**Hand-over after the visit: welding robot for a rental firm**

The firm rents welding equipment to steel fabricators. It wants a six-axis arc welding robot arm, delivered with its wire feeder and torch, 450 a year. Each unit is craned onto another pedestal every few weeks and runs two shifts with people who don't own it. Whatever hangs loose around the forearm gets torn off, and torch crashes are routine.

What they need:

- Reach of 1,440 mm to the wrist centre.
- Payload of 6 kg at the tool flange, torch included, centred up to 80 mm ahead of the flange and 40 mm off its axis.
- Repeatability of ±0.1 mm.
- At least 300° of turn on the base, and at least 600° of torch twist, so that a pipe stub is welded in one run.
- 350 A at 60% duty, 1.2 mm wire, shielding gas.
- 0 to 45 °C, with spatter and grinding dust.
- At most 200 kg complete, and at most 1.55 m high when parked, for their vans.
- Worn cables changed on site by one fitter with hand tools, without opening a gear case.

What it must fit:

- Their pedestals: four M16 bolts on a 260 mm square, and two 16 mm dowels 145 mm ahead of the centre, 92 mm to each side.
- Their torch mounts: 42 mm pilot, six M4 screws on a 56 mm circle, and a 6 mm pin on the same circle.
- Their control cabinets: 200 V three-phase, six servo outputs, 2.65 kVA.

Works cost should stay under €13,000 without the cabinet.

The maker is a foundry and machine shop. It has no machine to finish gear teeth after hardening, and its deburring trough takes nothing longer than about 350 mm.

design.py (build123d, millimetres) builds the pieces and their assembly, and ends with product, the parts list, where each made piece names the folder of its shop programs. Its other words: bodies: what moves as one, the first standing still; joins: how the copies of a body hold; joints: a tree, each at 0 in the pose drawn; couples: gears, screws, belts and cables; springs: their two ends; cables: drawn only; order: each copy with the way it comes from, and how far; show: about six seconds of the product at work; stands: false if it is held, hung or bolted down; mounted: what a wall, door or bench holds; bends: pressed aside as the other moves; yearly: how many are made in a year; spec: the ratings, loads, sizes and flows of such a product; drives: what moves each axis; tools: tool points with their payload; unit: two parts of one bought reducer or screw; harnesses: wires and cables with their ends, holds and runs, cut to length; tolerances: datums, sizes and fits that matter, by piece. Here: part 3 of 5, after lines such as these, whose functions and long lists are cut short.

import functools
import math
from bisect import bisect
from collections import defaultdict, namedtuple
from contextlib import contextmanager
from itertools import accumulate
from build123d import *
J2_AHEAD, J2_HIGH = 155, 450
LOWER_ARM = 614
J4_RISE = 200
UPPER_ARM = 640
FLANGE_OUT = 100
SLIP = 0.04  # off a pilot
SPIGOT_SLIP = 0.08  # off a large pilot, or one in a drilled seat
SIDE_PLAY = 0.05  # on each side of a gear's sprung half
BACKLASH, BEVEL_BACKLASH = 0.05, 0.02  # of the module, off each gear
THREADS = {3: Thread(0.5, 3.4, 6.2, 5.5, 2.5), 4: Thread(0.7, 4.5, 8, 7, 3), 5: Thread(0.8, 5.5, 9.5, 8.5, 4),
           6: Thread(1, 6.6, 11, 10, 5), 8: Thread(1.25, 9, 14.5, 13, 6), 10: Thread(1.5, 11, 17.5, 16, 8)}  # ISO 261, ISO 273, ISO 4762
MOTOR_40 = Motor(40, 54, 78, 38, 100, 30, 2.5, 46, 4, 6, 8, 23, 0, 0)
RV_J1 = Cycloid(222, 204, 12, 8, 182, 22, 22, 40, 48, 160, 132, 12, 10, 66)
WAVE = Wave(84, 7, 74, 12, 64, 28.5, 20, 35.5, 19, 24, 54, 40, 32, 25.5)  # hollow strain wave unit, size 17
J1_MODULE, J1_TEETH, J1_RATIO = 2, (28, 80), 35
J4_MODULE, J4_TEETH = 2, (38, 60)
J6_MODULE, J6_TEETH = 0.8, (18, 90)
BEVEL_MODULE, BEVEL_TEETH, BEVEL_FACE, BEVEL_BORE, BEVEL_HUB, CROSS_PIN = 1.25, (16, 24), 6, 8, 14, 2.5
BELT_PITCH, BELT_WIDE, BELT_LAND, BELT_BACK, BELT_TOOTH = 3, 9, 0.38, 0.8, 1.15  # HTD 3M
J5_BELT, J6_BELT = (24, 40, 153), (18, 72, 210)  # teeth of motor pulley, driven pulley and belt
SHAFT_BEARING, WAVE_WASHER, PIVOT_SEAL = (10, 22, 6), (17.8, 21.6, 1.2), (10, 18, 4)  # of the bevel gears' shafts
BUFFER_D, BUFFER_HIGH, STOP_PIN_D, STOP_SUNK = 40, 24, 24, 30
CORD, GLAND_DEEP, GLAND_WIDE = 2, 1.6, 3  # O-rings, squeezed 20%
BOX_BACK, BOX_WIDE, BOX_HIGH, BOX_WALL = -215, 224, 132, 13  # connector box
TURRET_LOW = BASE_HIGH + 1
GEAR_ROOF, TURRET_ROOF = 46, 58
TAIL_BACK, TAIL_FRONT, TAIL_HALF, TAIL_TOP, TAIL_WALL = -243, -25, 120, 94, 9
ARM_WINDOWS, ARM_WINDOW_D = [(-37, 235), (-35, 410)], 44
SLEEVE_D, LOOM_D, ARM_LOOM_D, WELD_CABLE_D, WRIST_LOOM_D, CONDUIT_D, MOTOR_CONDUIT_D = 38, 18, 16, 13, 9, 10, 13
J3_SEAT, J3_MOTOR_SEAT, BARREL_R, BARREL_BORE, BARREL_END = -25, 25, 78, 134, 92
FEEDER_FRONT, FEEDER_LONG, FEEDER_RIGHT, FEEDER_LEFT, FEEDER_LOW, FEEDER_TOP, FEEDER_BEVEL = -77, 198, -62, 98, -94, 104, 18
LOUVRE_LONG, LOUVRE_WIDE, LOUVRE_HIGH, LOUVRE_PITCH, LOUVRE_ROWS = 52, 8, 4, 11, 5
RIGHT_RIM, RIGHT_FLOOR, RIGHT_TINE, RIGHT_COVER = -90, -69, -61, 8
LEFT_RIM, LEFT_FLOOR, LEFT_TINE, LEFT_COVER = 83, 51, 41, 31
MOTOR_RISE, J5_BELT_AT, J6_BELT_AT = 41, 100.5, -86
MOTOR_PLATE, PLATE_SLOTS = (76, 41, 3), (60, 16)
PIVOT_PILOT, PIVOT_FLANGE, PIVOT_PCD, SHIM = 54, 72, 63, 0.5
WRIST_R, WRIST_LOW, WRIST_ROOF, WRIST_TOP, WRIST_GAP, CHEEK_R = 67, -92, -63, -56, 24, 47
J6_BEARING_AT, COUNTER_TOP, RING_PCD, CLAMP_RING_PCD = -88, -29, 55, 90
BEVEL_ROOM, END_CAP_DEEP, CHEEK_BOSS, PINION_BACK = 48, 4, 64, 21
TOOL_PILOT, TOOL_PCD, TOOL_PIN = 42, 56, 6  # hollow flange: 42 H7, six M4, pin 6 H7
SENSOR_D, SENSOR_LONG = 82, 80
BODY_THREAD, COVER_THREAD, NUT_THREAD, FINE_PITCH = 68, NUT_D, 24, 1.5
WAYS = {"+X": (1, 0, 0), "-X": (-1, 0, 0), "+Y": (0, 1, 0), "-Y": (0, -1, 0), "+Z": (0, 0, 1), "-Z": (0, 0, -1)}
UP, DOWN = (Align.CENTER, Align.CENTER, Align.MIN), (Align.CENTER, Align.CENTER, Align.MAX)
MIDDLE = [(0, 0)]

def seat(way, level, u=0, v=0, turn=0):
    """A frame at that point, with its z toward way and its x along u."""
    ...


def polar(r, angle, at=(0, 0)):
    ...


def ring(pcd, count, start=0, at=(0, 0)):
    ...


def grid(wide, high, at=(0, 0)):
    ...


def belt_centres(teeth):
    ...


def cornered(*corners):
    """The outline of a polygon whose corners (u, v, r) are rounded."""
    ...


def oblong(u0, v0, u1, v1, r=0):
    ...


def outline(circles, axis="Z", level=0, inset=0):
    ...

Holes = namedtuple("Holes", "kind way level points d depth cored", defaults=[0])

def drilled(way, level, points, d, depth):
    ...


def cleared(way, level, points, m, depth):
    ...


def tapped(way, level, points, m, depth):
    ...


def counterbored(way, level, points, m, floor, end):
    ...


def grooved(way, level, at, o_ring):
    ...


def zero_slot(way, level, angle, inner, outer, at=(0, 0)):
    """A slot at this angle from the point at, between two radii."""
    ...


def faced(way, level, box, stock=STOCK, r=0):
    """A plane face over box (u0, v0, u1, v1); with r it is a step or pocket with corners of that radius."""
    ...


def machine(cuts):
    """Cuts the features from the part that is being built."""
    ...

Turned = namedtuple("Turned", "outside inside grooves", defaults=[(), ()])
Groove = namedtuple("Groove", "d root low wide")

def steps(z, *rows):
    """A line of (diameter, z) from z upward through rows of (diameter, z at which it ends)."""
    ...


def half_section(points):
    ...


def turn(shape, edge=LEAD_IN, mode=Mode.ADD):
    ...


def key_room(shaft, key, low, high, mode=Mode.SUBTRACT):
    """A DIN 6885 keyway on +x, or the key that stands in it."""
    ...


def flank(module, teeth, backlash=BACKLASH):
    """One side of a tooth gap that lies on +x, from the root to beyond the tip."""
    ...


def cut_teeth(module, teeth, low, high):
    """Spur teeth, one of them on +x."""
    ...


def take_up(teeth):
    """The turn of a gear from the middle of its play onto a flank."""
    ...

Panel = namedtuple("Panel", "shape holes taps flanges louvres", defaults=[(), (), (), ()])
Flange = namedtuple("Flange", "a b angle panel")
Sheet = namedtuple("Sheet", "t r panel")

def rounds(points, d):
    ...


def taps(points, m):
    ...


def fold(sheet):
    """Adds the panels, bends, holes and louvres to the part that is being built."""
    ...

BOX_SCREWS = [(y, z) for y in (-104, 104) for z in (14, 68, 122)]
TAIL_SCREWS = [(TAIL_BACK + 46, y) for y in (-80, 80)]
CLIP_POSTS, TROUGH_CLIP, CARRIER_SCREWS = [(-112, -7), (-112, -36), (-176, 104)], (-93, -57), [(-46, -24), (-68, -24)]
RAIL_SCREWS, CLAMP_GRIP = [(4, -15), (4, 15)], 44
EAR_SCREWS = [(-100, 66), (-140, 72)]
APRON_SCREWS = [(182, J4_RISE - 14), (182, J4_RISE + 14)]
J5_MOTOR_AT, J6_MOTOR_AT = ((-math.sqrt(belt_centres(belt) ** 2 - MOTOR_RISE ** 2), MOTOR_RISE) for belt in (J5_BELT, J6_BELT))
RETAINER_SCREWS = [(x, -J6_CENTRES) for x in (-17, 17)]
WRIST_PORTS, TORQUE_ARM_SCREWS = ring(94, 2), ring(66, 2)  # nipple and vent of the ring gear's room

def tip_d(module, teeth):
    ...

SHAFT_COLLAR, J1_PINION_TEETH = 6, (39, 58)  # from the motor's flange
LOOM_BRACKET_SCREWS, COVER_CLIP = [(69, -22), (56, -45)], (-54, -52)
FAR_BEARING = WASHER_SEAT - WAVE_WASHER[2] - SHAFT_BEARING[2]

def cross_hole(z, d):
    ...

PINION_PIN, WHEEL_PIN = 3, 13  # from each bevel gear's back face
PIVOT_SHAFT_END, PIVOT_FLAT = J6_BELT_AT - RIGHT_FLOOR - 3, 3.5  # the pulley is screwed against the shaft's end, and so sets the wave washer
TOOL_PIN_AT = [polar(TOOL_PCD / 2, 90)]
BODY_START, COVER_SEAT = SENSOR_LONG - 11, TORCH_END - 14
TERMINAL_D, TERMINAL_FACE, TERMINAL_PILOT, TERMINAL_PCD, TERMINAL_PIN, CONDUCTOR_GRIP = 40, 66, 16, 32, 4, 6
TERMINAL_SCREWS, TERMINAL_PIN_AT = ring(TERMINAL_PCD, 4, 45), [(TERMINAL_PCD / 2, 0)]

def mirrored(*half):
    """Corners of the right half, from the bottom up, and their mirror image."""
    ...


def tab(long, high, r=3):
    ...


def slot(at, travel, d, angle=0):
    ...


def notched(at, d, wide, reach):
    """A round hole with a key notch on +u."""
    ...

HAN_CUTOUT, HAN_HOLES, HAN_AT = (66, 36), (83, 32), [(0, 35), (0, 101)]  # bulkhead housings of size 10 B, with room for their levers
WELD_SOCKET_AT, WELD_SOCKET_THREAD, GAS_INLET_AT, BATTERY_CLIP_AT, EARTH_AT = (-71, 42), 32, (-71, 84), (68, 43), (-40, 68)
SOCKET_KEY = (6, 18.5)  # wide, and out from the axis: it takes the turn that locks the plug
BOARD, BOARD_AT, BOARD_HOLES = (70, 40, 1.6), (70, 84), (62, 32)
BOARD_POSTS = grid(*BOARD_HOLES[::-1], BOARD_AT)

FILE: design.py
CONNECTOR_PLATE = Sheet(6, 6, Panel(
    oblong(1 - BOX_WIDE / 2, 4, BOX_WIDE / 2 - 1, BOX_HIGH - 2, 6),
    rounds(BOX_SCREWS, 4.5) + [notched(WELD_SOCKET_AT, WELD_SOCKET_THREAD + 0.3, *[size + 0.3 for size in SOCKET_KEY])] + rounds([GAS_INLET_AT], 12.3)
    + [oblong(*grid(*HAN_CUTOUT, at)[0], *grid(*HAN_CUTOUT, at)[2], 3) for at in HAN_AT],
    taps([p for at in HAN_AT for p in grid(*HAN_HOLES, at)], 4) + taps(BOARD_POSTS, 3) + taps([BATTERY_CLIP_AT, EARTH_AT], 5)))

BRACKET_T, BRACKET_R, BRACKET_FOOT, POST_HALF, POST_TOP, POST_LIP = 8, 12, 105, 32, 110, 30
LIFTING_BRACKET = Sheet(BRACKET_T, BRACKET_R, Panel(
    mirrored((BRACKET_FOOT, 0, 0), (BRACKET_FOOT, 26, 4), (172, 28, 8), (202, 104, 30), (202, 166, 6), (153, 166, 6), (153, 108, 30), (122, 50, 10), (POST_HALF, 50, 4), (POST_HALF, POST_TOP, 0)),
    rounds([(-177, 143), (177, 143)], 22), flanges=[
        Flange((BRACKET_FOOT, 0), (-BRACKET_FOOT, 0), 90, Panel(tab(2 * BRACKET_FOOT, 40, 6), rounds([(BRACKET_FOOT + y, x - TAIL_BACK - BRACKET_R - BRACKET_T) for x, y in TAIL_SCREWS], 11.5))),
        Flange((-POST_HALF, POST_TOP), (POST_HALF, POST_TOP), 90, Panel(tab(2 * POST_HALF, POST_LIP, 6)))]))
REST_PAD = Sheet(6, 0, Panel(oblong(-POST_HALF - 2, -8, POST_HALF + 2, POST_LIP + 2, 6)))

RAIL_LONG, RAIL_EDGES, RAIL_CLIPS, CONDUIT_CLIP = 270, (-56, -12), [(-18, -125), (-18, 125)], (-46, 52)
CABLE_RAIL = Sheet(6, 6, Panel(
    cornered((RAIL_EDGES[0], -RAIL_LONG / 2, 6), (RAIL_EDGES[1], -RAIL_LONG / 2, 6), (RAIL_EDGES[1], -40, 3), (32, -40, 3), (32, 30, 3), (RAIL_EDGES[1], 30, 3), (RAIL_EDGES[1], RAIL_LONG / 2, 6), (RAIL_EDGES[0], RAIL_LONG / 2, 6)),
    rounds(RAIL_SCREWS, 5.5), taps(RAIL_CLIPS + [CONDUIT_CLIP], 5)))

APRON_CLIP, APRON_CLIP_ANGLE = (116, 98), 42
APRON = Sheet(3, 3, Panel(
    cornered((108, 248, 0), (108, 160, 20), (76, 142, 3), (108, 80, 8), (196, 96, 8), (196, 248, 0)),
    rounds(APRON_SCREWS + [APRON_CLIP], 5.5), flanges=[Flange((108, 248), (196, 248), -50, Panel(tab(88, 36, 6)))]))

# The wrist loom's two plug pairs are tied to its shelf, and the loom's spiral starts at the clip on its leg
LOOM_SHELF, LOOM_LEG, LOOM_LEG_LEAN, LOOM_LEG_WIDE, LOOM_CLIP = -80, (84, 0), 18, 20, 76
LOOM_LEG_LOW = polar(LOOM_LEG_WIDE, LOOM_LEG_LEAN - 90, LOOM_LEG)
LOOM_BRACKET = Sheet(2, 2, Panel(
    cornered((46, LOOM_SHELF, 0), (84, LOOM_SHELF, 0), (84, -40, 5), (*LOOM_LEG_LOW, 0), (*LOOM_LEG, 0), (46, -27, 5)), rounds(LOOM_BRACKET_SCREWS, 4.5),
    flanges=[Flange((84, LOOM_SHELF), (46, LOOM_SHELF), -90, Panel(cornered((0, 0, 0), (38, 0, 0), (38, 6, 2), (76, 6, 4), (76, 63, 5), (0, 63, 5)),
                                                                   [slot((u, v), 3, 3) for u in (32, 64) for v in (20, 58)])),
             Flange(LOOM_LEG, LOOM_LEG_LOW, -90, Panel(tab(LOOM_LEG_WIDE, LOOM_CLIP + 9, 5), rounds([(LOOM_LEG_WIDE / 2, LOOM_CLIP)], 5.5)))]))

# Loom and welding cores are tied to the two sides of its blade, upright and apart over the middle of the cable tube
CARRIER_T, CARRIER_SIDE, CARRIER_HALF, CARRIER_FOOT = 3, 0, 11, (-78, -36)
CARRIER_KNEE, CARRIER_TOP, CARRIER_TIES = TURRET_ROOF + 2 * CARRIER_T, TURRET_ROOF + 42, (TURRET_ROOF + 8, TURRET_ROOF + 18)
CARRIER_EDGE = [(CARRIER_HALF, TURRET_ROOF, 3)] + [(CARRIER_HALF - u, z + v, 0.8) for z in CARRIER_TIES for u, v in ((0, -3), (2.5, -3), (2.5, 3), (0, 3))]
CABLE_CARRIER = Sheet(CARRIER_T, CARRIER_T, Panel(
    cornered(*CARRIER_EDGE, (CARRIER_HALF, CARRIER_TOP, 12), (-45, CARRIER_TOP, 20), (CARRIER_FOOT[0], CARRIER_KNEE + 16, 8), *[(u, CARRIER_KNEE, 0) for u in CARRIER_FOOT],
             (CARRIER_FOOT[1], CARRIER_TOP - 16, 4), (-CARRIER_HALF, CARRIER_TOP - 16, 3), *[(-u, v, r) for u, v, r in CARRIER_EDGE[::-1]]),
    flanges=[Flange(*[(u, CARRIER_KNEE) for u in CARRIER_FOOT[::-1]], 90, Panel(
        tab(CARRIER_FOOT[1] - CARRIER_FOOT[0], 26, 6), rounds([(CARRIER_FOOT[1] - x, CARRIER_SIDE - 2 * CARRIER_T - y) for x, y in CARRIER_SCREWS], 5.5)))]))

INSULATOR_T, BUSH_HOLE, BUSH_FLANGE = 4, 9, 2
BRACKET_TOP = J4_RISE + FEEDER_LOW
DRIVE_SCREWS = grid(80, 40, (-92, 32))
FEEDER_BRACKET = Sheet(6, 6, Panel(
    cornered((-226, BRACKET_TOP - 12, 0), (-226, 80, 3), (-200, 80, 3), (-200, 52, 10), (-168, 36, 10), (-136, 52, 10), (-88, 52, 8), (-88, BRACKET_TOP - 12, 0)),
    rounds(EAR_SCREWS, 9) + rounds([(-168, 62)], 28),
    flanges=[Flange((-226, BRACKET_TOP - 12), (-88, BRACKET_TOP - 12), -90, Panel(tab(138, 90, 6), taps=taps([(x + FEEDER_FRONT + 226, y - J3_SEAT - 6) for x, y in DRIVE_SCREWS], 6)))]))
FEEDER_INSULATOR = Sheet(INSULATOR_T, 0, Panel(oblong(-146, -2, -38, 66, 6), rounds(DRIVE_SCREWS, BUSH_HOLE)))  # between the live wire drive and the earthed chassis

COVER_T, COVER_R, CHASSIS_T, CHASSIS_BEND, CLINCH_HOLES = 1.5, 2, 2, 4, {4: 5.4, 5: 6.4}
INNER_RIGHT, INNER_LEFT, INNER_TOP = FEEDER_RIGHT + COVER_T, FEEDER_LEFT - COVER_T, FEEDER_TOP - COVER_T
FEEDER_MIDDLE, WALL_ROOT, WALL_HALF = (FEEDER_RIGHT + FEEDER_LEFT) / 2, FEEDER_LOW + CHASSIS_BEND, 70
FEEDER_SCREWS = [(-14, FEEDER_LOW + 14), (14 - FEEDER_LONG, FEEDER_LOW + 14)]
BACK_SCREWS = [(18 - FEEDER_LONG, FEEDER_MIDDLE + y) for y in (-50, 50)]
VALVE_SCREWS, OUTLET_SCREWS, GROMMET_AT, KNOB_AT = [(-150, -36), (-110, -36)], [(-25, -10), (25, 10)], (62, -48), (-22, 40)
FEEDER_EARTH, STUD_D, STUD_LONG, STUD_SLOT = [(-28, 82)], 7, 6, 7.5


def on_wall(points):
    return [(y - FEEDER_MIDDLE, z - WALL_ROOT) for y, z in points]


def end_wall(notch=()):
    half, high, bevel = (INNER_LEFT - INNER_RIGHT) / 2 - 0.3, INNER_TOP - 0.3 - WALL_ROOT, FEEDER_BEVEL - 0.5
    side = [(WALL_HALF, 0, 0), (WALL_HALF, 2, 0), (half, 2, 1), (half, high - bevel, 3), (half - bevel, high, 3)]
    return cornered(*side, *notch, *[(-u, v, r) for u, v, r in side[::-1]])


def on_floor(points):
    return [(y - FEEDER_MIDDLE, x + CHASSIS_BEND) for x, y in points]


def turned_round(points, about=WALL_HALF):
    return [(about - p[0], -p[1], *p[2:]) for p in points]


LIP_HALF, LIP_LONG, LATCH_U, LATCH_V = (INNER_LEFT - INNER_RIGHT) / 2 - 0.3 - CHASSIS_BEND, FEEDER_LONG - 12, KNOB_AT[1] - FEEDER_MIDDLE, INNER_TOP - CHASSIS_BEND - WALL_ROOT
# The cover's four studs drop into open slots, so that the knob alone holds it
LIP_SLOTS = [c for x, z in FEEDER_SCREWS[::-1] for c in ((-4 - x + STUD_SLOT / 2, 16, 2), (-6 - x, z - WALL_ROOT, -STUD_SLOT / 2), (-8 - x - STUD_SLOT / 2, 16, 2))]
FEEDER_LIP = Panel([(0, 0, 0), (LIP_LONG, 0, 0), *LIP_SLOTS])

FEEDER_FLOOR = Panel(
    cornered((0, 0, 0), (2 * WALL_HALF, 0, 0), (2 * WALL_HALF, 2, 0), (WALL_HALF + LIP_HALF, 2, 0), (WALL_HALF + LIP_HALF, LIP_LONG + 2, 0), (WALL_HALF - LIP_HALF, LIP_LONG + 2, 0), (WALL_HALF - LIP_HALF, 2, 0), (0, 2, 0)),
    rounds(turned_round(on_floor(DRIVE_SCREWS)), THREADS[6].clear) + rounds(turned_round(on_floor(BACK_SCREWS + VALVE_SCREWS + FEEDER_EARTH)), CLINCH_HOLES[4]),
    flanges=[Flange((WALL_HALF - LIP_HALF, 2), (WALL_HALF - LIP_HALF, LIP_LONG + 2), -90, FEEDER_LIP), Flange((WALL_HALF + LIP_HALF, LIP_LONG + 2), (WALL_HALF + LIP_HALF, 2), -90, FEEDER_LIP)])
OUTLET_HOLE = [(*p, r) for p, r in zip(on_wall([(0, 0), (-5.5, -16.5), (5.5, -16.5)]), (12, 2, 2))]  # wider below, where the outlet's two tabs pass
FEEDER_CHASSIS = Sheet(CHASSIS_T, CHASSIS_BEND - CHASSIS_T, Panel(
    end_wall([(LATCH_U + side * u, LATCH_V + v, 0) for side in (1, -1) for u, v in ((17.5, 3.7), (17.5, -2), (15, -2), (15, 0))[::side]]),
    [OUTLET_HOLE] + rounds(on_wall([GROMMET_AT]), 25) + rounds(on_wall(OUTLET_SCREWS), CLINCH_HOLES[4]),
    flanges=[Flange((LATCH_U - 15, LATCH_V), (LATCH_U + 15, LATCH_V), -90, Panel(tab(30, 28), rounds([(15, -KNOB_AT[0] - CHASSIS_BEND)], CLINCH_HOLES[5]))),
     Flange((WALL_HALF, 0), (-WALL_HALF, 0), -90, FEEDER_FLOOR)]))
FEEDER_BACK = Sheet(CHASSIS_T, CHASSIS_BEND - CHASSIS_T, Panel(
    [(u, max(v - CHASSIS_T, min(v, 3)), r) for u, v, r in end_wall()], rounds(on_wall([(0, -CHASSIS_T)]), 12.3),
    flanges=[Flange((WALL_HALF, 0), (-WALL_HALF, 0), 90, Panel(tab(2 * WALL_HALF, 22), rounds([(WALL_HALF - y + FEEDER_MIDDLE, x + FEEDER_LONG - CHASSIS_BEND) for x, y in BACK_SCREWS], 4.5)))]))

COVER_SETBACK = (COVER_R + COVER_T) * math.tan(math.radians(22.5))
COVER_TOP_HALF, COVER_SIDE_TOP = (FEEDER_LEFT - FEEDER_RIGHT) / 2 - FEEDER_BEVEL - COVER_SETBACK, FEEDER_TOP - FEEDER_BEVEL - COVER_SETBACK
COVER_SIDE = Panel(tab(FEEDER_LONG, COVER_SIDE_TOP - FEEDER_LOW, 0), rounds([(-x, COVER_SIDE_TOP - z) for x, z in FEEDER_SCREWS], 5),
                   louvres=[(FEEDER_LONG / 2 + u, v + k * LOUVRE_PITCH) for u in (-42, 42) for v in (34, 103) for k in range(LOUVRE_ROWS)])
COVER_SLANT = FEEDER_BEVEL * math.sqrt(2) - 2 * COVER_SETBACK
COVER_BEVEL = Panel(tab(FEEDER_LONG, COVER_SLANT, 0), flanges=[Flange((0, COVER_SLANT), (FEEDER_LONG, COVER_SLANT), -45, COVER_SIDE)])
FEEDER_COVER = Sheet(COVER_T, COVER_R, Panel(
    oblong(-FEEDER_LONG, -COVER_TOP_HALF, 0, COVER_TOP_HALF), rounds([(KNOB_AT[0], LATCH_U)], 6),
    flanges=[Flange((-FEEDER_LONG, COVER_TOP_HALF), (0, COVER_TOP_HALF), -45, COVER_BEVEL), Flange((0, -COVER_TOP_HALF), (-FEEDER_LONG, -COVER_TOP_HALF), -45, COVER_BEVEL)]))

WRIST_MOTOR_PLATE = Sheet(MOTOR_PLATE[2], 3, Panel(  # the slots tension the belt
    mirrored((22, -MOTOR_PLATE[1] / 2, 3), (MOTOR_PLATE[0] / 2, -13, 3), (MOTOR_PLATE[0] / 2, 13, 3), (22, MOTOR_PLATE[1] / 2, 3)),
    rounds(MIDDLE, MOTOR_40.pilot + 0.3) + rounds(ring(MOTOR_40.pcd, 4, 45), 4.5) + [slot(p, 4, 4.5) for p in grid(*PLATE_SLOTS)]))
# Its thickness is chosen to set the bevel gears' backlash
PIVOT_SHIM = Sheet(SHIM, 0, Panel([(0, 0, PIVOT_FLANGE / 2)], rounds(MIDDLE, PIVOT_PILOT + 1) + rounds(ring(PIVOT_PCD, 4, 45), 4.5)))
BEARING_RETAINER = Sheet(1.5, 2, Panel([(-17, 0, 5), (0, 0, 12), (17, 0, 5), (0, 0, 12)], rounds(MIDDLE, 18) + rounds([(x, 0) for x, _ in RETAINER_SCREWS], 3.4)))
STEM_D, STEM_BORE, STEM_LIP, STEM_SCREWS = 39, 24, 2.5, ring(33, 4, 45)  # the lip keeps the torch cable off the sheet's edge
TORQUE_ARM = Sheet(2, 2, Panel([c for p in TORQUE_ARM_SCREWS for c in ((*p, 6), (0, 0, 20.5))], rounds(MIDDLE, STEM_BORE + 2.4) + rounds(STEM_SCREWS, 3.4) + rounds(TORQUE_ARM_SCREWS, 4.5)))


def make_torque_arm():
    with BuildPart() as arm:
        fold(TORQUE_ARM)
    return arm.part


def make_connector_plate():
    with BuildPart() as plate:
        fold(CONNECTOR_PLATE)
    return plate.part


def make_lifting_bracket():
    with BuildPart() as bracket:
        fold(LIFTING_BRACKET)
    return bracket.part


def make_rest_pad():
    with BuildPart() as pad:
        fold(REST_PAD)
    return pad.part


def make_cable_rail():
    with BuildPart() as rail:
        fold(CABLE_RAIL)
    return rail.part


def make_apron():
    with BuildPart() as apron:
        fold(APRON)
    return apron.part


def make_loom_bracket():
    with BuildPart() as bracket:
        fold(LOOM_BRACKET)
    return bracket.part


def make_cable_carrier():
    with BuildPart() as carrier:
        fold(CABLE_CARRIER)
    return carrier.part


def make_feeder_bracket():
    with BuildPart() as bracket:
        fold(FEEDER_BRACKET)
    return bracket.part


def make_feeder_insulator():
    with BuildPart() as insulator:
        fold(FEEDER_INSULATOR)
    return insulator.part


def make_feeder_chassis():
    with BuildPart() as chassis:
        fold(FEEDER_CHASSIS)
    return chassis.part


def make_feeder_back():
    with BuildPart() as back:
        fold(FEEDER_BACK)
    return back.part


def make_feeder_cover():
    with BuildPart() as cover:
        fold(FEEDER_COVER)
    return cover.part


def make_wrist_motor_plate():
    with BuildPart() as plate:
        fold(WRIST_MOTOR_PLATE)
    return plate.part


def make_pivot_shim():
    with BuildPart() as shim:
        fold(PIVOT_SHIM)
    return shim.part


def make_bearing_retainer():
    with BuildPart() as retainer:
        fold(BEARING_RETAINER)
    return retainer.part


def make_battery_board():
    with BuildPart() as board:
        with BuildSketch():
            RectangleRounded(*BOARD[:2], 2)
            with Locations(*grid(*BOARD_HOLES)):
                Circle(1.6, mode=Mode.SUBTRACT)
        extrude(amount=BOARD[2])
    return board.part


# ================================================================ Standard parts
def hex_socket(key, top, depth):
    with BuildSketch(Plane.XY.offset(top), mode=Mode.PRIVATE) as socket:
        RegularPolygon(key / 2, 6, major_radius=False)
    extrude(socket.sketch, -depth, mode=Mode.SUBTRACT)


def hexagon(flats, low, high):
    extrude(Face(Wire.make_polygon([(*p, low) for p in ring(flats / math.cos(math.pi / 6), 6)])), high - low, dir=(0, 0, 1))


@functools.cache
def make_cap_screw(m, length):
    with BuildPart() as screw:
        turn(Turned(steps(-length, (m, 0), (THREADS[m].head, m))), 0)
        hex_socket(THREADS[m].key, m, 0.55 * m)
    return screw.part


@functools.cache
def make_button_screw(m, length):
    head, key = {3: (5.7, 2), 4: (7.6, 2.5), 5: (9.5, 3), 6: (10.5, 4)}[m]  # ISO 7380
    with BuildPart() as screw:
        turn(Turned([(m, -length), (m, 0), (head, 0), (head, 0.1 * m), (0.84 * head, 0.3 * m), (0.85 * m, 0.55 * m)]), 0)
        hex_socket(key, 0.55 * m, 0.35 * m)
    return screw.part


@functools.cache
def make_set_screw(m, length):
    with BuildPart() as screw:
        turn(Turned(steps(-length, (m, 0))), 0.3)
        hex_socket(m / 2, 0, m / 2)
    return screw.part


@functools.cache
def make_washer(bore, outside, thick):
    with BuildPart() as washer:
        turn(Turned(steps(0, (outside, thick)), steps(0, (bore, thick))), 0)
    return washer.part


@functools.cache
def make_nut(m, flats, high):
    with BuildPart() as nut:
        hexagon(flats, 0, high)
        Hole(m / 2)
    return nut.part


@functools.cache
def make_dowel(d, length):
    with BuildPart() as dowel:
        turn(Turned(steps(0, (d, length))))
    return dowel.part


RING_SHARE, RACE_DEEP = 0.32, 0.7


@functools.cache
def make_inner_ring(bore, outside, wide):
    rim = bore + RING_SHARE * (outside - bore)
    with BuildPart() as inner:
        turn(Turned(steps(0, (rim, wide)), steps(0, (bore, wide)), [Groove(rim, rim - 2 * RACE_DEEP, wide / 3 - SLIP / 2, wide / 3 + SLIP)]), 0.3)
    return inner.part


@functools.cache
def make_outer_ring(bore, outside, wide):
    """With the seals and the rolling elements, which reach into the inner ring's race"""
    section = RING_SHARE * (outside - bore)
    lip = bore + section + 0.1
    inside = steps(0, (outside - section, 0.3), (lip, wide / 3), (lip - 2 * RACE_DEEP, 2 * wide / 3), (lip, wide - 0.3), (outside - section, wide))
    with BuildPart() as outer:
        turn(Turned(steps(0, (outside, wide)), inside), 0.3)
    return outer.part


@functools.cache
def make_lip_seal(shaft, outside, wide):
    """The air side lies on z = 0."""
    section = [(0.2, 0), (1, 0), (1, 1), (0.75, 1), (0.72, 0.3), (0.36, 0.3), (0.4, 0.9), (0.2, 0.9), (0, 0.75), (0, 0.65), (0.2, 0.3)]
    with BuildPart() as seal:
        revolve(half_section([((shaft + a * (outside - shaft)) / 2, b * wide) for a, b in section]), Axis.Z)
    return seal.part


@functools.cache
def make_o_ring(bore):
    with BuildPart() as o_ring:
        Torus((bore + CORD) / 2, CORD / 2)
    return o_ring.part


def make_circlip(c):
    r, across = c.root / 2, c.gap / 2 + c.hole
    with BuildPart() as circlip:
        with BuildSketch():
            with Locations((0, 0.2 * c.back)):
                Circle(r + 0.8 * c.back)
            with Locations((-across, -0.6 * r), (across, -0.6 * r)):
                Rectangle(2 * c.hole, r + c.lug, align=(Align.CENTER, Align.MAX))
            Circle(r + c.lug, mode=Mode.INTERSECT)
            Circle(r, mode=Mode.SUBTRACT)
            Rectangle(c.gap, r + 2 * c.lug, align=(Align.CENTER, Align.MAX), mode=Mode.SUBTRACT)
            with Locations(*[(u, -math.sqrt((r + c.lug - c.hole) ** 2 - across ** 2)) for u in (-across, across)]):
                Circle(c.hole / 2, mode=Mode.SUBTRACT)
        extrude(amount=c.t)
    return circlip.part


@functools.cache
def make_wave_washer():
    thick = 0.3
    wave = (WAVE_WASHER[2] - thick) / 2
    rims = [Edge.make_spline([(*polar(d / 2, a), wave + wave * math.cos(math.radians(3 * a))) for a in range(0, 360, 10)], periodic=True) for d in WAVE_WASHER[:2]]
    with BuildPart() as washer:
        extrude(Face.make_surface_from_curves(*rims), thick, dir=(0, 0, 1))
    return washer.part


@functools.cache
def make_spring_pin():
    with BuildPart() as pin:
        turn(Turned(*[steps(-BEVEL_HUB, (d, 0)) for d in (CROSS_PIN, CROSS_PIN - 1)]))
        Box(0.3, CROSS_PIN, BEVEL_HUB, align=(Align.CENTER, Align.MAX, Align.MAX), mode=Mode.SUBTRACT)
    return pin.part


def make_end_cap():
    with BuildPart() as cap:
        turn(Turned(steps(0, (BEVEL_ROOM, END_CAP_DEEP)), steps(0, (0, 1.2), (BEVEL_ROOM - 3, END_CAP_DEEP))))
    return cap.part


NIPPLE_THREAD = 5.5


@functools.cache
def make_grease_nipple():
    with BuildPart() as nipple:
        turn(Turned([(6, -NIPPLE_THREAD), (6, 3), (4.6, 5.5), (6.5, 7), (6.5, 8), (4, 10)]), 0)
        hexagon(7, 0, 3)
    return nipple.part


@functools.cache
def make_stop_buffer():
    with BuildPart() as buffer:
        turn(Turned(steps(0, (BUFFER_D, BUFFER_HIGH)), steps(0, (STOP_PIN_D, BUFFER_HIGH))), 1)
    return buffer.part


@functools.cache
def make_hole_plug():
    with BuildPart() as plug:
        turn(Turned(steps(-7, (ARM_WINDOW_D - 0.3, 0), (ARM_WINDOW_D + 6, 2)), steps(-7, (ARM_WINDOW_D - 6, -1), (0, 2))))
    return plug.part


CLIP_WIDE, CLIP_BAND, CLIP_TAB, CLIP_EAR = 12, 2.3, 1.6, 7.5


def clip_axis(d):
    return Pos(d / 2 + CLIP_EAR, 0, d / 2 + CLIP_BAND) * Rot(-90, 0, 0)


@functools.cache
def make_p_clip(d):
    """The screw stands at the origin."""
    with BuildPart() as clip:
        extrude(Face(outline(oblong(-6, -CLIP_WIDE / 2, d / 2 + CLIP_EAR, CLIP_WIDE / 2, 2))), CLIP_TAB, dir=(0, 0, 1))
        Hole(2.65)
        with Locations(clip_axis(d)):
            Cylinder(d / 2 + CLIP_BAND, CLIP_WIDE)
            Cylinder(d / 2, CLIP_WIDE, mode=Mode.SUBTRACT)
    return clip.part


SPACER_HIGH, SPACER_STUD = 10, 5
BOARD_SPACER_CUTS = tapped("+Z", SPACER_HIGH, MIDDLE, 3, 6)


@functools.cache
def make_board_spacer():
    with BuildPart() as spacer:
        hexagon(5.5, 0, SPACER_HIGH)
        Cylinder(1.5, SPACER_STUD, align=DOWN)
        machine(BOARD_SPACER_CUTS)
    return spacer.part


# ================================================================ Servo motors: the flange lies on z = 0, the shaft points up
SHAFT_FLAT = 3.5


def motor_sockets(m):
    """The mouths of the power and the encoder socket; the plugs come out along their z."""
    if not m.key:  # under the covers of the upper arm
        return [seat("-Z", -m.length - 6, 0, y) for y in (-9, 9)]
    if not m.socket:  # sealed M12 sockets in its side
        return [seat("+X", m.square / 2 + 10, 0, z, 90) for z in (14 - m.body, -(m.body + m.length) / 2)]
    return [seat("+Y", 30, (m.square + m.socket) / 2 + 3, 28 - m.body), seat("+Y", 24, m.cap_d / 2 + 12, -(m.body + m.length) / 2)]


def rotor_section(m, gap=0):
    journal, core = m.shaft + 6 * bool(m.socket), m.square / 2
    return steps(4 - m.body - gap, (journal + gap, 0.3 * m.body - m.body - gap), (core + 10 * gap, gap - m.flange - 6), (journal + gap, SHAFT_COLLAR if m.socket else m.pilot_h))


def motor_case_cuts(m):
    holes = ring(m.pcd, 4, 45)
    return cleared("+Z", 0, holes, m.screw, m.flange) if m.key else tapped("+Z", 0, holes, m.screw, m.flange + 2)


def rotor_cuts(m):
    return tapped("+Z", m.reach, MIDDLE, m.key, 18) if m.socket else []


@functools.cache
def make_motor_case(m):
    relief = THREADS[m.screw].head / 2 + 1.5
    with BuildPart() as case:
        with BuildSketch():
            Rectangle(m.square, m.square)
            Circle(m.corner / 2, mode=Mode.INTERSECT)
        extrude(amount=-m.body)
        if m.key:  # flutes along the corners give way to the screws
            with BuildSketch(Plane.XY.offset(-m.flange)):
                with Locations(*grid(*[m.pcd / math.sqrt(2) - 2 * relief + 40] * 2)):
                    RectangleRounded(40, 40, relief)
            extrude(amount=-m.body, mode=Mode.SUBTRACT)
        turn(Turned(steps(-m.length, (m.cap_d, 6 - m.body))), 4)  # encoder cap
        Cylinder(m.pilot / 2, m.pilot_h, align=UP)
        for mouth, d in zip(motor_sockets(m), (max(m.socket - 5, 12), 12)):
            with Locations(mouth):
                if m.key:
                    Cylinder(d / 2, max(mouth.position.Y, 16), align=DOWN)
                else:
                    Box(12, 9, 8, align=DOWN)
            if m.socket:
                with Locations((mouth.position.X + d / 2 + 1, 0, mouth.position.Z)):
                    Box(d + 10, d + 2, d + 2, align=(Align.MAX, Align.CENTER, Align.CENTER))
        turn(Turned(rotor_section(m, 0.1)), 0, Mode.SUBTRACT)
        machine(motor_case_cuts(m))
    return case.part


@functools.cache
def make_motor_rotor(m):
    with BuildPart() as rotor:
        turn(Turned(rotor_section(m)), 0)
        turn(Turned(steps(0, (m.shaft, m.reach))))
        if m.key:
            key_room(m.shaft, m.key, 14, m.reach - 2, Mode.ADD)
        else:
            machine(faced("+X", SHAFT_FLAT, (-5, 4, 5, m.reach)))
        machine(rotor_cuts(m))
    return rotor.part


# ================================================================ Cycloidal reducers: the case's seat lies on z = 0, the output faces up
def carrier_section(rv, top, gap=0):
    return steps(-rv.spigot, (rv.out + gap, 6 - rv.spigot - gap), (rv.out + 8 + gap, rv.case - 6 + gap), (rv.out + gap, top))


def centre_hub(low, top, gap=0):
    d = RV_J1.bore + 18 + gap
    return steps(low, (d, -gap), (d + 8, 10 + gap), (d, top))


def carrier_cuts(rv):
    return tapped("+Z", rv.high, ring(rv.out_pcd, rv.out_count), rv.out_screw, 18)


def make_reducer_case(rv):
    groove, spigot = -rv.spigot / 2, rv.body - SPIGOT_SLIP
    outside = steps(-rv.spigot, (spigot, groove - 0.7 * CORD), (rv.body - 2 * GLAND_DEEP, groove + 0.7 * CORD), (spigot, 0), (rv.od, rv.flange), (rv.body, rv.case))
    with BuildPart() as case:
        turn(Turned(outside, carrier_section(rv, rv.case, 0.1)))
        machine(cleared("+Z", rv.flange, ring(rv.pcd, rv.count), rv.screw, rv.flange))
    return case.part


def make_reducer_output(rv, m):
    with BuildPart() as carrier:
        turn(Turned(carrier_section(rv, rv.case + 1) + steps(rv.case + 2, (rv.out - SPIGOT_SLIP, rv.high)), centre_hub(-rv.spigot, rv.high, 0.1) if rv.bore else steps(-rv.spigot, (m.shaft + 14.1, rv.high))))
        machine(carrier_cuts(rv))
    return carrier.part


INPUT_NOSE = 25


def make_input_gear(m):
    """Measured from the motor's flange."""
    with BuildPart() as gear:
        turn(Turned(steps(SHAFT_COLLAR, (m.shaft + 14, m.reach + 5), (m.shaft, m.reach + INPUT_NOSE)), steps(SHAFT_COLLAR, (m.shaft, m.reach + 1), (THREADS[m.key].clear, m.reach + INPUT_NOSE))))
        key_room(m.shaft, m.key, SHAFT_COLLAR, m.reach + 1)
    return gear.part


CENTRE_GEAR_TEETH = (-42, -26)


def make_centre_gear():
    low, high = CENTRE_GEAR_TEETH
    with BuildPart() as gear:
        turn(Turned(steps(low, (tip_d(J1_MODULE, J1_TEETH[1]), high)) + centre_hub(high, RV_J1.flange), steps(low, (RV_J1.bore, RV_J1.flange))), 0)
        cut_teeth(J1_MODULE, J1_TEETH[1], low, high)
    return gear.part


# ================================================================ Strain wave reducers: the flange stands on z = 0, the output faces up
WAVE_OUTPUT_CUTS = tapped("+Z", WAVE.high, ring(WAVE.out_pcd, WAVE.count), 3, 7)
WAVE_INPUT_CUTS = tapped("-Z", -WAVE.low, ring(WAVE.end_pcd, 6), 3, 6)


@functools.cache
def make_wave_housing():
    top = WAVE.high - 4
    with BuildPart() as housing:
        turn(Turned(steps(-WAVE.deep, (WAVE.body, 0), (WAVE.od, WAVE.flange), (WAVE.body, top)), steps(-WAVE.deep, (WAVE.shaft + 0.1, -18.1), (40.2, -7.9), (WAVE.shaft + 0.1, 1.9), (WAVE.out + 4.1, 10.1), (WAVE.out + 0.1, top))))
        machine(cleared("-Z", 0, ring(WAVE.pcd, WAVE.count), 3, WAVE.flange))
    return housing.part


@functools.cache
def make_wave_output():
    with BuildPart() as output:
        turn(Turned(steps(2, (WAVE.out + 4, 10), (WAVE.out, WAVE.high)), steps(2, (WAVE.shaft + 0.1, WAVE.high))))
        machine(WAVE_OUTPUT_CUTS)
    return output.part


@functools.cache
def make_wave_input():
    with BuildPart() as shaft:
        turn(Turned(steps(-WAVE.low, (WAVE.end, -WAVE.deep - 0.5), (WAVE.shaft, -18), (40, -8), (WAVE.shaft, WAVE.high - 1)), steps(-WAVE.low, (WAVE.bore, WAVE.high - 1))))
        machine(WAVE_INPUT_CUTS)
    return shaft.part


# ================================================================ Belts, pulleys and bevel gears of the wrist
PULLEY_HALF, PULLEY_HUB = 6.5, 7
MOTOR_PULLEY_CUTS = [Holes("tap", "+X", 8, [(0, -PULLEY_HALF - PULLEY_HUB / 2)], 3, 4.5)]


def pitch_r(teeth):
    return teeth * BELT_PITCH / (2 * math.pi)


def belt_run(teeth):
    """The angle at which the belt meets the driven pulley, and the lengths of that wrap and of a free span."""
    small, large, centres = pitch_r(teeth[0]), pitch_r(teeth[1]), belt_centres(teeth)
    meets = math.acos((large - small) / centres)
    return math.degrees(meets), 2 * large * (math.pi - meets), centres * math.sin(meets)


def make_belt(teeth):
    """The driven pulley lies at the origin, the motor on +x."""
    small, large, motor = pitch_r(teeth[0]), pitch_r(teeth[1]), (belt_centres(teeth), 0)
    (meets, wrap, span), sunk, crests = belt_run(teeth), BELT_LAND + BELT_TOOTH - 0.85, []
    for s in (k * BELT_PITCH for k in range(teeth[2])):
        at, r, start, end, s = ((0, 0), large, meets, 360 - meets, s) if s < wrap + span else (motor, small, -meets, meets, s - wrap - span)
        angle = min(start + math.degrees(s / r), end)
        crests.append(polar(s - r * math.radians(angle - start), angle + 90, polar(r - sunk, angle, at)))
    line = [(0, 0, large), (*motor, small)]
    with BuildPart() as belt:
        with BuildSketch(Plane.XY.offset(-BELT_WIDE / 2)):
            add(Face(outline(line, inset=-BELT_BACK), [outline(line, inset=BELT_LAND)]))
            with Locations(*crests):
                Circle(0.85)
        extrude(amount=BELT_WIDE)
    return belt.part


def pulley_rim(teeth, start=0):
    """Adds the toothed rim and its flanges; a groove lies at the angle start."""
    r = pitch_r(teeth) - BELT_LAND
    with BuildSketch(Plane.XY.offset(1 - PULLEY_HALF), mode=Mode.PRIVATE) as rim:
        Circle(r)
        with PolarLocations(r - BELT_TOOTH + 0.85, teeth, start):
            Circle(0.98, mode=Mode.SUBTRACT)
    extrude(rim.sketch, 2 * PULLEY_HALF - 2)
    with Locations((0, 0, 0.5 - PULLEY_HALF), (0, 0, PULLEY_HALF - 0.5)):
        Cylinder(r + 2.5, 1)


def make_motor_pulley(teeth):
    with BuildPart() as pulley:
        pulley_rim(teeth)
        with Locations((0, 0, -PULLEY_HALF)):
            Cylinder(8, PULLEY_HUB, align=DOWN)
        Hole(MOTOR_40.shaft / 2)
        machine(MOTOR_PULLEY_CUTS)
    return pulley.part


J5_PULLEY_SEAT, J5_PULLEY_WEB = LEFT_FLOOR + WAVE.flange + WAVE.low - J5_BELT_AT, 5


def make_j5_pulley():
    with BuildPart() as pulley:
        pulley_rim(J5_BELT[1])
        turn(Turned(steps(J5_PULLEY_SEAT - 2, (WAVE.end + 4, -PULLEY_HALF))), 0)
        turn(Turned(steps(J5_PULLEY_SEAT - 2, (WAVE.end, J5_PULLEY_SEAT), (WAVE.bore, J5_PULLEY_SEAT + J5_PULLEY_WEB), (WAVE.end, PULLEY_HALF))), 0, Mode.SUBTRACT)
        machine(cleared("-Z", J5_PULLEY_SEAT, ring(WAVE.end_pcd, 6), 3, J5_PULLEY_WEB))
    return pulley.part


J6_PULLEY_SEAT, J6_PULLEY_STOP = (J6_BELT_AT - RIGHT_FLOOR - z for z in (FAR_BEARING, PIVOT_SHAFT_END))
J6_PULLEY_FLOOR = J6_PULLEY_STOP + 2


def make_j6_pulley():
    web = J6_PULLEY_SEAT + 1
    with BuildPart() as pulley:
        pulley_rim(J6_BELT[1], math.degrees(math.atan2(*J6_MOTOR_AT[::-1])) + belt_run(J6_BELT)[0])
        turn(Turned(steps(-PULLEY_HALF, (58, web)), steps(-PULLEY_HALF, (0, J6_PULLEY_SEAT), (13, web))), 0, Mode.SUBTRACT)
        turn(Turned(steps(web + 4, (58, PULLEY_HALF)), steps(web + 4, (20, PULLEY_HALF))), 0, Mode.SUBTRACT)
        with BuildPart(mode=Mode.SUBTRACT):
            turn(Turned(steps(J6_PULLEY_SEAT, (SHAFT_BEARING[0], J6_PULLEY_STOP), (THREADS[4].clear, J6_PULLEY_FLOOR), (10, PULLEY_HALF))), 0)
            machine(faced("+X", PIVOT_FLAT, (-5, J6_PULLEY_SEAT + 0.3, 5, J6_PULLEY_STOP)))
    return pulley.part


def make_bevel_gear(teeth, mate, back, pin, phase):
    """The cone's apex lies at the origin and the back face at -back; a gap lies at phase pitches from +x."""
    cone, reach = math.atan2(teeth, mate), BEVEL_MODULE * math.hypot(teeth, mate) / 2
    along, outward = Vector(math.sin(cone), 0, -math.cos(cone)), Vector(math.cos(cone), 0, math.sin(cone))
    tip, root, inner = along * reach + outward * BEVEL_MODULE, along * reach - outward * 1.6 * BEVEL_MODULE, 1 - BEVEL_FACE / reach
    virtual, bore, hub = teeth / math.cos(cone), BEVEL_BORE / 2, BEVEL_HUB / 2
    side = [along * reach + outward * (x - BEVEL_MODULE * virtual / 2) + Vector(0, y, 0) for x, y in flank(BEVEL_MODULE, virtual, BEVEL_BACKLASH)]
    gap = side + [Vector(p.X, -p.Y, p.Z) for p in side[::-1]]
    with BuildPart() as gear:
        revolve(half_section([(bore, -back), (hub, -back), (hub, root.Z), *[(p.X, p.Z) for p in (root, tip, tip * inner, root * inner)], (bore, root.Z * inner)]), Axis.Z)
        machine(cross_hole(pin - back, BEVEL_HUB))
        cutter = Solid.make_loft([Wire.make_polygon([p * k for p in gap]) for k in (inner - 0.1, 1.1)], ruled=True)
        add([cutter.rotate(Axis.Z, 360 * (k + phase) / teeth) for k in range(teeth)], mode=Mode.SUBTRACT)
    return gear.part


def make_bevel_pinion():
    return make_bevel_gear(*BEVEL_TEETH, PINION_BACK, PINION_PIN, 0.5)


def make_bevel_wheel():
    return make_bevel_gear(*BEVEL_TEETH[::-1], -COUNTER_TOP, WHEEL_PIN, 0)


# ================================================================ Bought welding equipment and sockets; a panel's outer face lies on z = 0
# In the torch mount a louvred contact band leads the current from the standing stem to the turning terminal; both lie in insulators
SENSOR_GRIP, STEM_TOP, STEM_FACE, STEM_END, STEM_CORE, STEM_NOSE, STEM_TIP = 8, -FLANGE_OUT - WRIST_TOP, 16, 38, 28, 20, 60
PLUG_D, PLUG_TOP, PLUG_END, PLUG_LOCK, PLUG_WAIST, KEY_HOLE, GAS_BORE = 14, 12, 36, 26, 12, 7, 5
BAND_SEAT, STEM_GLAND = Groove(STEM_NOSE, STEM_NOSE + 2, STEM_END + 3, 12), Groove(STEM_NOSE, STEM_NOSE + 2 * GLAND_DEEP, STEM_TIP - 5, GLAND_WIDE)
STEM_SLEEVE_CUTS = tapped("-Z", STEM_TOP, STEM_SCREWS, 3, 8) + drilled("+Y", SENSOR_D / 2, [(0, PLUG_LOCK)], KEY_HOLE, SENSOR_D / 2)
STEM_CUTS = tapped("+Y", STEM_CORE / 2, [(0, PLUG_LOCK)], 6, 8)
STEM_RELIEF = Groove(PLUG_D, PLUG_D + 1.5, PLUG_LOCK - KEY_HOLE / 2, KEY_HOLE)  # keeps the plug's O-ring off the edge of the cross hole
TERMINAL_CUTS = tapped("+Z", TERMINAL_FACE, TERMINAL_SCREWS, 4, 12) + grooved("+Z", TERMINAL_FACE, (0, 0), "Terminal")


def make_stem_sleeve():
    with BuildPart() as sleeve:
        turn(Turned(steps(STEM_TOP - STEM_LIP, (STEM_BORE + 2, STEM_TOP), (STEM_D, 20), (STEM_D + 5, 32), (STEM_D, STEM_END)), steps(STEM_TOP - STEM_LIP, (STEM_BORE, STEM_FACE), (STEM_CORE, STEM_END))))
        machine(STEM_SLEEVE_CUTS)
    return sleeve.part


def make_swivel_stem():
    with BuildPart() as stem:
        turn(Turned(steps(STEM_FACE, (STEM_CORE, STEM_END), (STEM_NOSE, STEM_TIP)), steps(STEM_FACE, (PLUG_D, PLUG_END + 1), (GAS_BORE, STEM_TIP)), [STEM_RELIEF]))
        machine(STEM_CUTS)
    return stem.part


def make_contact_band():
    d, root, low, wide = BAND_SEAT
    back = [(r, low + wide * t) for r, t in ((root / 2, 0), (root / 2, 0.15), (d / 2 + 0.2, 0.4), (d / 2 + 0.2, 0.6), (root / 2, 0.85), (root / 2, 1))]
    with BuildPart() as band:
        revolve(half_section(back + [(r - 0.3, z) for r, z in back[::-1]]), Axis.Z)
    return band.part


def make_turning_terminal():
    with BuildPart() as terminal:
        turn(Turned(steps(STEM_END + 1, (TERMINAL_D, TERMINAL_FACE)), steps(STEM_END + 1, (STEM_NOSE + 0.2, STEM_TIP + 1), (TERMINAL_PILOT, TERMINAL_FACE)), [BAND_SEAT, STEM_GLAND]))
        machine(TERMINAL_CUTS)
        extrude(Face(outline(slot(TERMINAL_PIN_AT[0], 0.5, TERMINAL_PIN + SLIP), "Z", TERMINAL_FACE)), 6, dir=(0, 0, -1), mode=Mode.SUBTRACT)  # the pilot centres, the dowel only clocks
    return terminal.part


def make_terminal_sleeve():
    top = TERMINAL_FACE + CONDUCTOR_GRIP
    with BuildPart() as sleeve:
        turn(Turned(steps(STEM_END - 3, (TERMINAL_D + 5, top)), steps(STEM_END - 3, (STEM_D + 0.1, STEM_END + 1), (TERMINAL_D, top))), 0)
    return sleeve.part


def make_shock_sensor():
    outside = steps(-5, (TOOL_PILOT, 0), (SENSOR_D, 14), (SENSOR_D - 1.5, 15.5), (SENSOR_D, SENSOR_LONG - 6), (SENSOR_D - 4, SENSOR_LONG))
    with BuildPart() as sensor:
        turn(Turned(outside, steps(-5, (STEM_D + 0.1, 19.9), (STEM_D + 5.1, 32.1), (STEM_D + 0.1, STEM_END - 3), (TERMINAL_D + 5, BODY_START - 2), (BODY_THREAD, SENSOR_LONG))))
        machine(counterbored("+Z", SENSOR_LONG, ring(TOOL_PCD, 6), 4, SENSOR_GRIP, 0) + STEM_SLEEVE_CUTS[1:] + zero_slot("-Z", 0, 90, SENSOR_D / 2 - 4, SENSOR_D / 2))
        extrude(Face(outline(slot(TOOL_PIN_AT[0], 1, TOOL_PIN + SLIP, 90))), 7, dir=(0, 0, 1), mode=Mode.SUBTRACT)
    return sensor.part


PLUG_GLAND = Groove(PLUG_D, PLUG_D - 2 * GLAND_DEEP, PLUG_END - 5, GLAND_WIDE)


def make_torch_plug():
    """The torch cable's power pin. A set screw bears on its waist; the key reaches it through the sensor's side with J6 at zero"""
    with BuildPart() as plug:
        turn(Turned(steps(PLUG_TOP, (STEM_BORE - 2, STEM_FACE), (PLUG_D, PLUG_END)), steps(PLUG_TOP, (GAS_BORE, PLUG_END)), [Groove(PLUG_D, PLUG_WAIST, PLUG_LOCK - 3, 6), PLUG_GLAND]))
    return plug.part


TIP_THREAD, TIP_LONG = 7, 27


def make_contact_tip():
    with BuildPart() as tip:
        turn(Turned([(6, -TIP_THREAD), (6, 0), (8, 0), (8, TIP_LONG - 6), (4, TIP_LONG)], steps(-TIP_THREAD, (1.4, TIP_LONG))), 0)
    return tip.part


DRIVE_LOW, DRIVE_FOOT, ROLL_D = FEEDER_LOW + CHASSIS_T + INSULATOR_T, 6, 40
ROLL_AT = (DRIVE_SCREWS[0][0] + 40, -ROLL_D / 2 - 0.5)

def make_wire_drive():
    """Measured like the feeder: the wire runs along x."""
    x, floor = ROLL_AT[0], DRIVE_LOW
    with BuildPart() as drive:
        extrude(Face(outline(oblong(x - 48, 4, x + 48, 60, 5), "Z", floor)), DRIVE_FOOT, dir=(0, 0, 1))
        extrude(Face(outline(oblong(x - 30, floor, x + 30, 16, 6), "Y", 10)), 50, dir=(0, 1, 0))  # worm gearbox
        with Locations((x, 48, 10)):  # motor
            Cylinder(30, 84, align=UP)
        extrude(Face(outline(oblong(x - 32, -46, x + 32, 48, 8), "Y", 7)), 8, dir=(0, 1, 0))  # feed plate
        with Locations(seat("+Y", -5, x, -ROLL_AT[1])):  # pressure roll
            Cylinder(ROLL_D / 2, 13, align=UP)
        with Locations((x - 27, 2, 0), (x + 27, 2, 0)):  # wire guides
            Box(10, 14, 12)
        with Locations((x - 27, 2, 6)):  # pressure screw
            Cylinder(4, 64, align=UP)
        with Locations((x - 27, 2, 52)):
            Cylinder(9, 24, align=UP)
        machine(drilled("+Z", floor + DRIVE_FOOT, DRIVE_SCREWS, BUSH_HOLE, DRIVE_FOOT) + drilled("+X", 0, MIDDLE, 2, FEEDER_LONG) + drilled("-Y", 7, [ROLL_AT], 10.1, 40))
    return drive.part


@functools.cache
def make_insulating_bush():
    low = 0.5 - DRIVE_FOOT - INSULATOR_T
    with BuildPart() as bush:
        turn(Turned(steps(low, (BUSH_HOLE - 0.6, 0), (13, BUSH_FLANGE)), steps(low, (6.4, BUSH_FLANGE))), 0)
    return bush.part


def make_feed_roll():
    with BuildPart() as roll:
        turn(Turned(steps(-11, (16, -5), (ROLL_D, 5), (10, 46))))
    return roll.part


def make_gas_valve():
    (x0, y), (x1, _) = VALVE_SCREWS
    with BuildPart() as valve:
        extrude(Face(outline(oblong(x0 - 6, y - 11, x1 + 6, y + 11, 3))), 2, dir=(0, 0, 1))
        with Locations(((x0 + x1) / 2, y, 2)):
            Box(24, 22, 24, align=UP)
            Cylinder(11, 58, align=UP)
        with Locations(seat("+X", (x0 + x1) / 2, y, 16)):
            Cylinder(6, 31)
        machine(cleared("+Z", 2, VALVE_SCREWS, 4, 2))
    return valve.part


SHROUD_D, SHROUD_BORE, SHROUD_DEEP = 26, 19, 22  # both ends of the welding cable are clamped inside insulating shrouds
OUTLET_FLANGE, OUTLET_LONG, OUTLET_TERMINAL = 5, 56, seat("-X", -16, 17, 22)
# The outlet's union turns freely with the torch cable, which J4 therefore doesn't twist; its bearing and contacts are not drawn
OUTLET_BODY, UNION_JOURNAL = 38, steps(28, (16, 32), (12, 38.5))


def shroud(at, root):
    """The cable leaves its clamp at the origin, along z."""
    with Locations(at * Pos(0, 0, -root)):
        Cylinder(SHROUD_D / 2, root + SHROUD_DEEP, align=UP)
    with Locations(at):
        Cylinder(SHROUD_BORE / 2, SHROUD_DEEP, align=UP, mode=Mode.SUBTRACT)
    with Locations(at * seat("-Y", -SHROUD_D / 2, 0, -7)):  # the way to its clamp screw
        Cylinder(KEY_HOLE / 2, 5, align=DOWN, mode=Mode.SUBTRACT)


def make_torch_outlet():
    with BuildPart() as outlet:
        extrude(Face(outline([c for p in OUTLET_SCREWS for c in ((*p, 7), (0, 0, 21))])), OUTLET_FLANGE, dir=(0, 0, 1))
        turn(Turned(steps(-58, (6, -14), (22, OUTLET_FLANGE), (30, OUTLET_BODY))), 1)
        shroud(OUTLET_TERMINAL, 28)
        turn(Turned(steps(28 - SIDE_PLAY, (16 + 2 * SIDE_PLAY, 32 + SIDE_PLAY), (12 + 2 * SIDE_PLAY, OUTLET_BODY))), 0, Mode.SUBTRACT)
        machine(cleared("+Z", OUTLET_FLANGE, OUTLET_SCREWS, 4, OUTLET_FLANGE) + drilled("+Z", OUTLET_LONG, MIDDLE, 2, 120))
    return outlet.part


def make_outlet_union():
    with BuildPart() as union:
        turn(Turned(UNION_JOURNAL + steps(UNION_JOURNAL[-1][1], (42, OUTLET_LONG))), 1)
        Hole(1)
    return union.part


FITTING_IN, FITTING_OUT, FITTING_D = 16, 22, 15


@functools.cache
def make_bulkhead_fitting():
    with BuildPart() as fitting:
        turn(Turned(steps(-FITTING_IN, (12, 0), (FITTING_D, FITTING_OUT))))
        hexagon(17, 0, 6)
        Hole(2.5)
    return fitting.part


BOOT_D, BOOT_TIP_D, BOOT_GRIP, BOOT_R, BOOT_ANGLE, BOOT_LONG, CONDUIT_SLEEVE_LONG = 22, 14, 14, 40, 38, 115, 50
BOOT_BEND = Pos(BOOT_R, 0, FITTING_OUT) * Rot(0, BOOT_ANGLE, 0) * Pos(-BOOT_R, 0, 0)


def make_conduit_boot():
    """As the conduit's weight bends it."""
    with BuildPart() as boot:
        turn(Turned(*[steps(FITTING_OUT - BOOT_GRIP, (d, FITTING_OUT)) for d in (BOOT_D, FITTING_D - 0.5)]), 0)  # stretched over the inlet
        with BuildSketch(Plane.XY.offset(FITTING_OUT)):
            Circle(BOOT_D / 2)
            Circle(CONDUIT_D / 2, mode=Mode.SUBTRACT)
        revolve(axis=Axis((BOOT_R, 0, FITTING_OUT), (0, 1, 0)), revolution_arc=BOOT_ANGLE)
        with Locations(BOOT_BEND):
            Cone(BOOT_D / 2, BOOT_TIP_D / 2, BOOT_LONG, align=UP)
            Cylinder(CONDUIT_D / 2, BOOT_LONG, align=UP, mode=Mode.SUBTRACT)
    return boot.part


def make_conduit_sleeve():
    with BuildPart() as sleeve:
        Cylinder(BOOT_TIP_D / 2, CONDUIT_SLEEVE_LONG, align=UP)
        Hole(CONDUIT_D / 2)
    return sleeve.part


WELD_SOCKET_IN, SOCKET_TERMINAL, SOCKET_NUT = 15, seat("-Z", -28), (41, 7)


def make_weld_socket():
    with BuildPart() as socket:
        turn(Turned(steps(-WELD_SOCKET_IN, (WELD_SOCKET_THREAD, 0), (40, 20))))
        Box(*SOCKET_KEY[::-1], CONNECTOR_PLATE.t - 1, align=(Align.MIN, Align.CENTER, Align.MAX))
        shroud(SOCKET_TERMINAL, 14)
        machine(drilled("+Z", 20, MIDDLE, 13, 22))
    return socket.part


HAN_FLANGE, HAN_IN, HAN_LEVERS = 4, 6, 57


@functools.cache
def make_panel_socket():
    with BuildPart() as socket:
        for side in (-1, 1):  # locking levers
            extrude(Face(outline([(side * 12, 16, 4), (side * (HAN_LEVERS / 2 - 4), 36, 4)], "X")), 37.7, both=True)
        Box(73, HAN_LEVERS - 6, 50, align=UP, mode=Mode.SUBTRACT)
        for long, wide, low, high in ((93, 43, 0, HAN_FLANGE), (73.2, 43, HAN_FLANGE, 28), (HAN_CUTOUT[0] - 2, HAN_CUTOUT[1] - 2, -HAN_IN, 0)):
            extrude(Face(outline(oblong(-long / 2, -wide / 2, long / 2, wide / 2, 4), "Z", low)), high - low, dir=(0, 0, 1))
        machine(faced("+Z", 16, (-32, -17, 32, 17), 12, 3) + cleared("+Z", HAN_FLANGE, grid(*HAN_HOLES), 4, HAN_FLANGE))
    return socket.part


BATTERY_D, BATTERY_LONG = 17, 50


def make_battery():
    with BuildPart() as battery:
        turn(Turned(steps(-BATTERY_LONG / 2, (BATTERY_D, BATTERY_LONG / 2))))
    return battery.part


def make_grommet():
    with BuildPart() as grommet:
        turn(Turned(steps(-CHASSIS_T - 2.5, (30, -CHASSIS_T), (25, 0), (30, 2.5)), steps(-CHASSIS_T - 2.5, (19, 2.5))))
    return grommet.part


KNOB_THREAD, CLINCH_NUT = 8, (-1.8, 3.2)


@functools.cache
def make_clinch_nut(m):
    with BuildPart() as nut:
        turn(Turned(steps(CLINCH_NUT[0], (CLINCH_HOLES[m], 0), (m + 4, CLINCH_NUT[1]))), 0)
        Hole(m / 2)
    return nut.part


def make_cover_knob():
    with BuildPart() as knob:
        turn(Turned(steps(-KNOB_THREAD, (5, 0), (26, 9))), 1)
        with PolarLocations(14.5, 8):
            Cylinder(3, 20, mode=Mode.SUBTRACT)
    return knob.part


# ================================================================ Fitting: every copy with its place, its body and its step
PLACES, BODIES, JOINS, BENCHES, SCREWS, SPRINGS = defaultdict(list), defaultdict(list), [], [[]], {}, []
TAKE_UP = {"J4": take_up(J4_TEETH[0]), "J6": take_up(J6_TEETH[1])}


def toward(frame, side=1):
    return [round(side * c, 4) + 0 for c in Plane(frame).z_dir]


def point(frame, *at):
    return [round(c, 2) + 0 for c in (frame * Pos(*at) if at else frame).position]


def place(body, piece, at):
    PLACES[piece].append(at)
    BODIES[body].append(f"{piece}-{len(PLACES[piece])}")
    return BODIES[body][-1]


def step(copies, way, travel=60):
    BENCHES[-1].append({"put": copies, "from": list(WAYS[way]) if isinstance(way, str) else way, "travel": travel})
    return copies


def put(body, piece, at, way, travel=60, **join):
    """One step; join names the kind and the copy that holds it, as in press="Turret-1"."""
    copies = step([place(body, piece, p) for p in (at if isinstance(at, list) else [at])], way, travel)
    JOINS.extend([copy, other, kind] for kind, other in join.items() for copy in copies)
    return copies[0]


def screw(body, frame, way, level, points, m, length, kind="Screw", travel=30, lock=None):
    """Short screws stretch too little to stay tight, and are set with thread lock unless the user takes them out."""
    piece, seats = f"{kind} M{m}x{length}" + " with thread lock" * (length <= 3 * m if lock is None else lock), [frame * seat(way, level, *p) for p in points]
    SCREWS[piece] = {"bought": {"Screw": "ISO4762", "Button screw": "ISO7380", "Set screw": "ISO4026"}[kind] + f" M{m}x{length}", "finish": "zinc steel"}
    return put(body, piece, seats, toward(seats[0]), length + travel)


def vent(body, frame, way, level, points):
    """The plug of a grease outlet, taken out for greasing."""
    screw(body, frame, way, level, points, 6, 6, "Button screw")


def bearing(name, at, way, inner, outer, travel=60):
    """inner and outer: the body of each ring, and the copy that grips it, unless it is a push fit between shoulders."""
    rings = step([place(inner[0], name + " inner ring", at), place(outer[0], name + " outer ring", at)], way, travel)
    # The crossed roller rings are a light fit, and clamped by their caps
    JOINS.extend([copy, seated[1], "press"] for copy, seated in zip(rings, (inner, outer)) if seated[1])


def face_ring(body, name, face):
    put(body, name + " O-ring", face * Pos(0, 0, -GLAND_DEEP / 2), toward(face), 30)


def stops(body, casting, frame, way, level, points):
    for at in (frame * seat(way, level, *p) for p in points):
        put(body, "Stop buffer", at, way, glue=put(body, "Stop pin", at, way, press=casting))


def split_gear(joint, body, frame, level, coil, circlip_at, shaft):
    """Springs, scissor gear and circlip, on the gear whose face lies at level."""
    way, half = toward(frame), joint + " scissor gear"
    for k in range(4):
        at = frame * Rot(0, 0, 90 * k) * seat("+Y", -coil.fitted / 2, coil.r, level + SIDE_PLAY / 2)
        SPRINGS.append({"copy": put(body, joint + " gear spring", at, way), "from": [body, point(at)], "to": [half, point(at, 0, 0, coil.fitted)]})
    put(half, half, frame * Rot(0, 0, TAKE_UP[joint]), way)
    put(body, joint + " circlip", frame * Pos(0, 0, circlip_at), way, snap=shaft)


def wrap(body, piece, at):
    BENCHES[-1].append({"put": [place(body, piece, at)], "in_place": "wound"})


@contextmanager
def bench(name, way, travel):
    """What is put inside is built aside, and goes on as one."""
    BENCHES.append([])
    yield
    built = BENCHES.pop()
    BENCHES[-1].append({"group": name, "steps": built})
    step(["@" + name], way, travel)


def motor(name, at, way, body, rotor, turned=0):
    return step([place(body, name + " case", at), place(rotor, name + " rotor", at * Rot(0, 0, turned))], way, 120)


BASE = Location()
TURRET = Pos(0, 0, TURRET_LOW)
ARM = Pos(J2_AHEAD, 0, J2_HIGH)
ELBOW = ARM * Pos(0, 0, LOWER_ARM)
WRIST = ELBOW * Pos(UPPER_ARM, 0, J4_RISE)
FEEDER = ELBOW * Pos(FEEDER_FRONT, 0, J4_RISE)
TORCH = WRIST * Pos(0, 0, -FLANGE_OUT) * Rot(0, 180, 0)
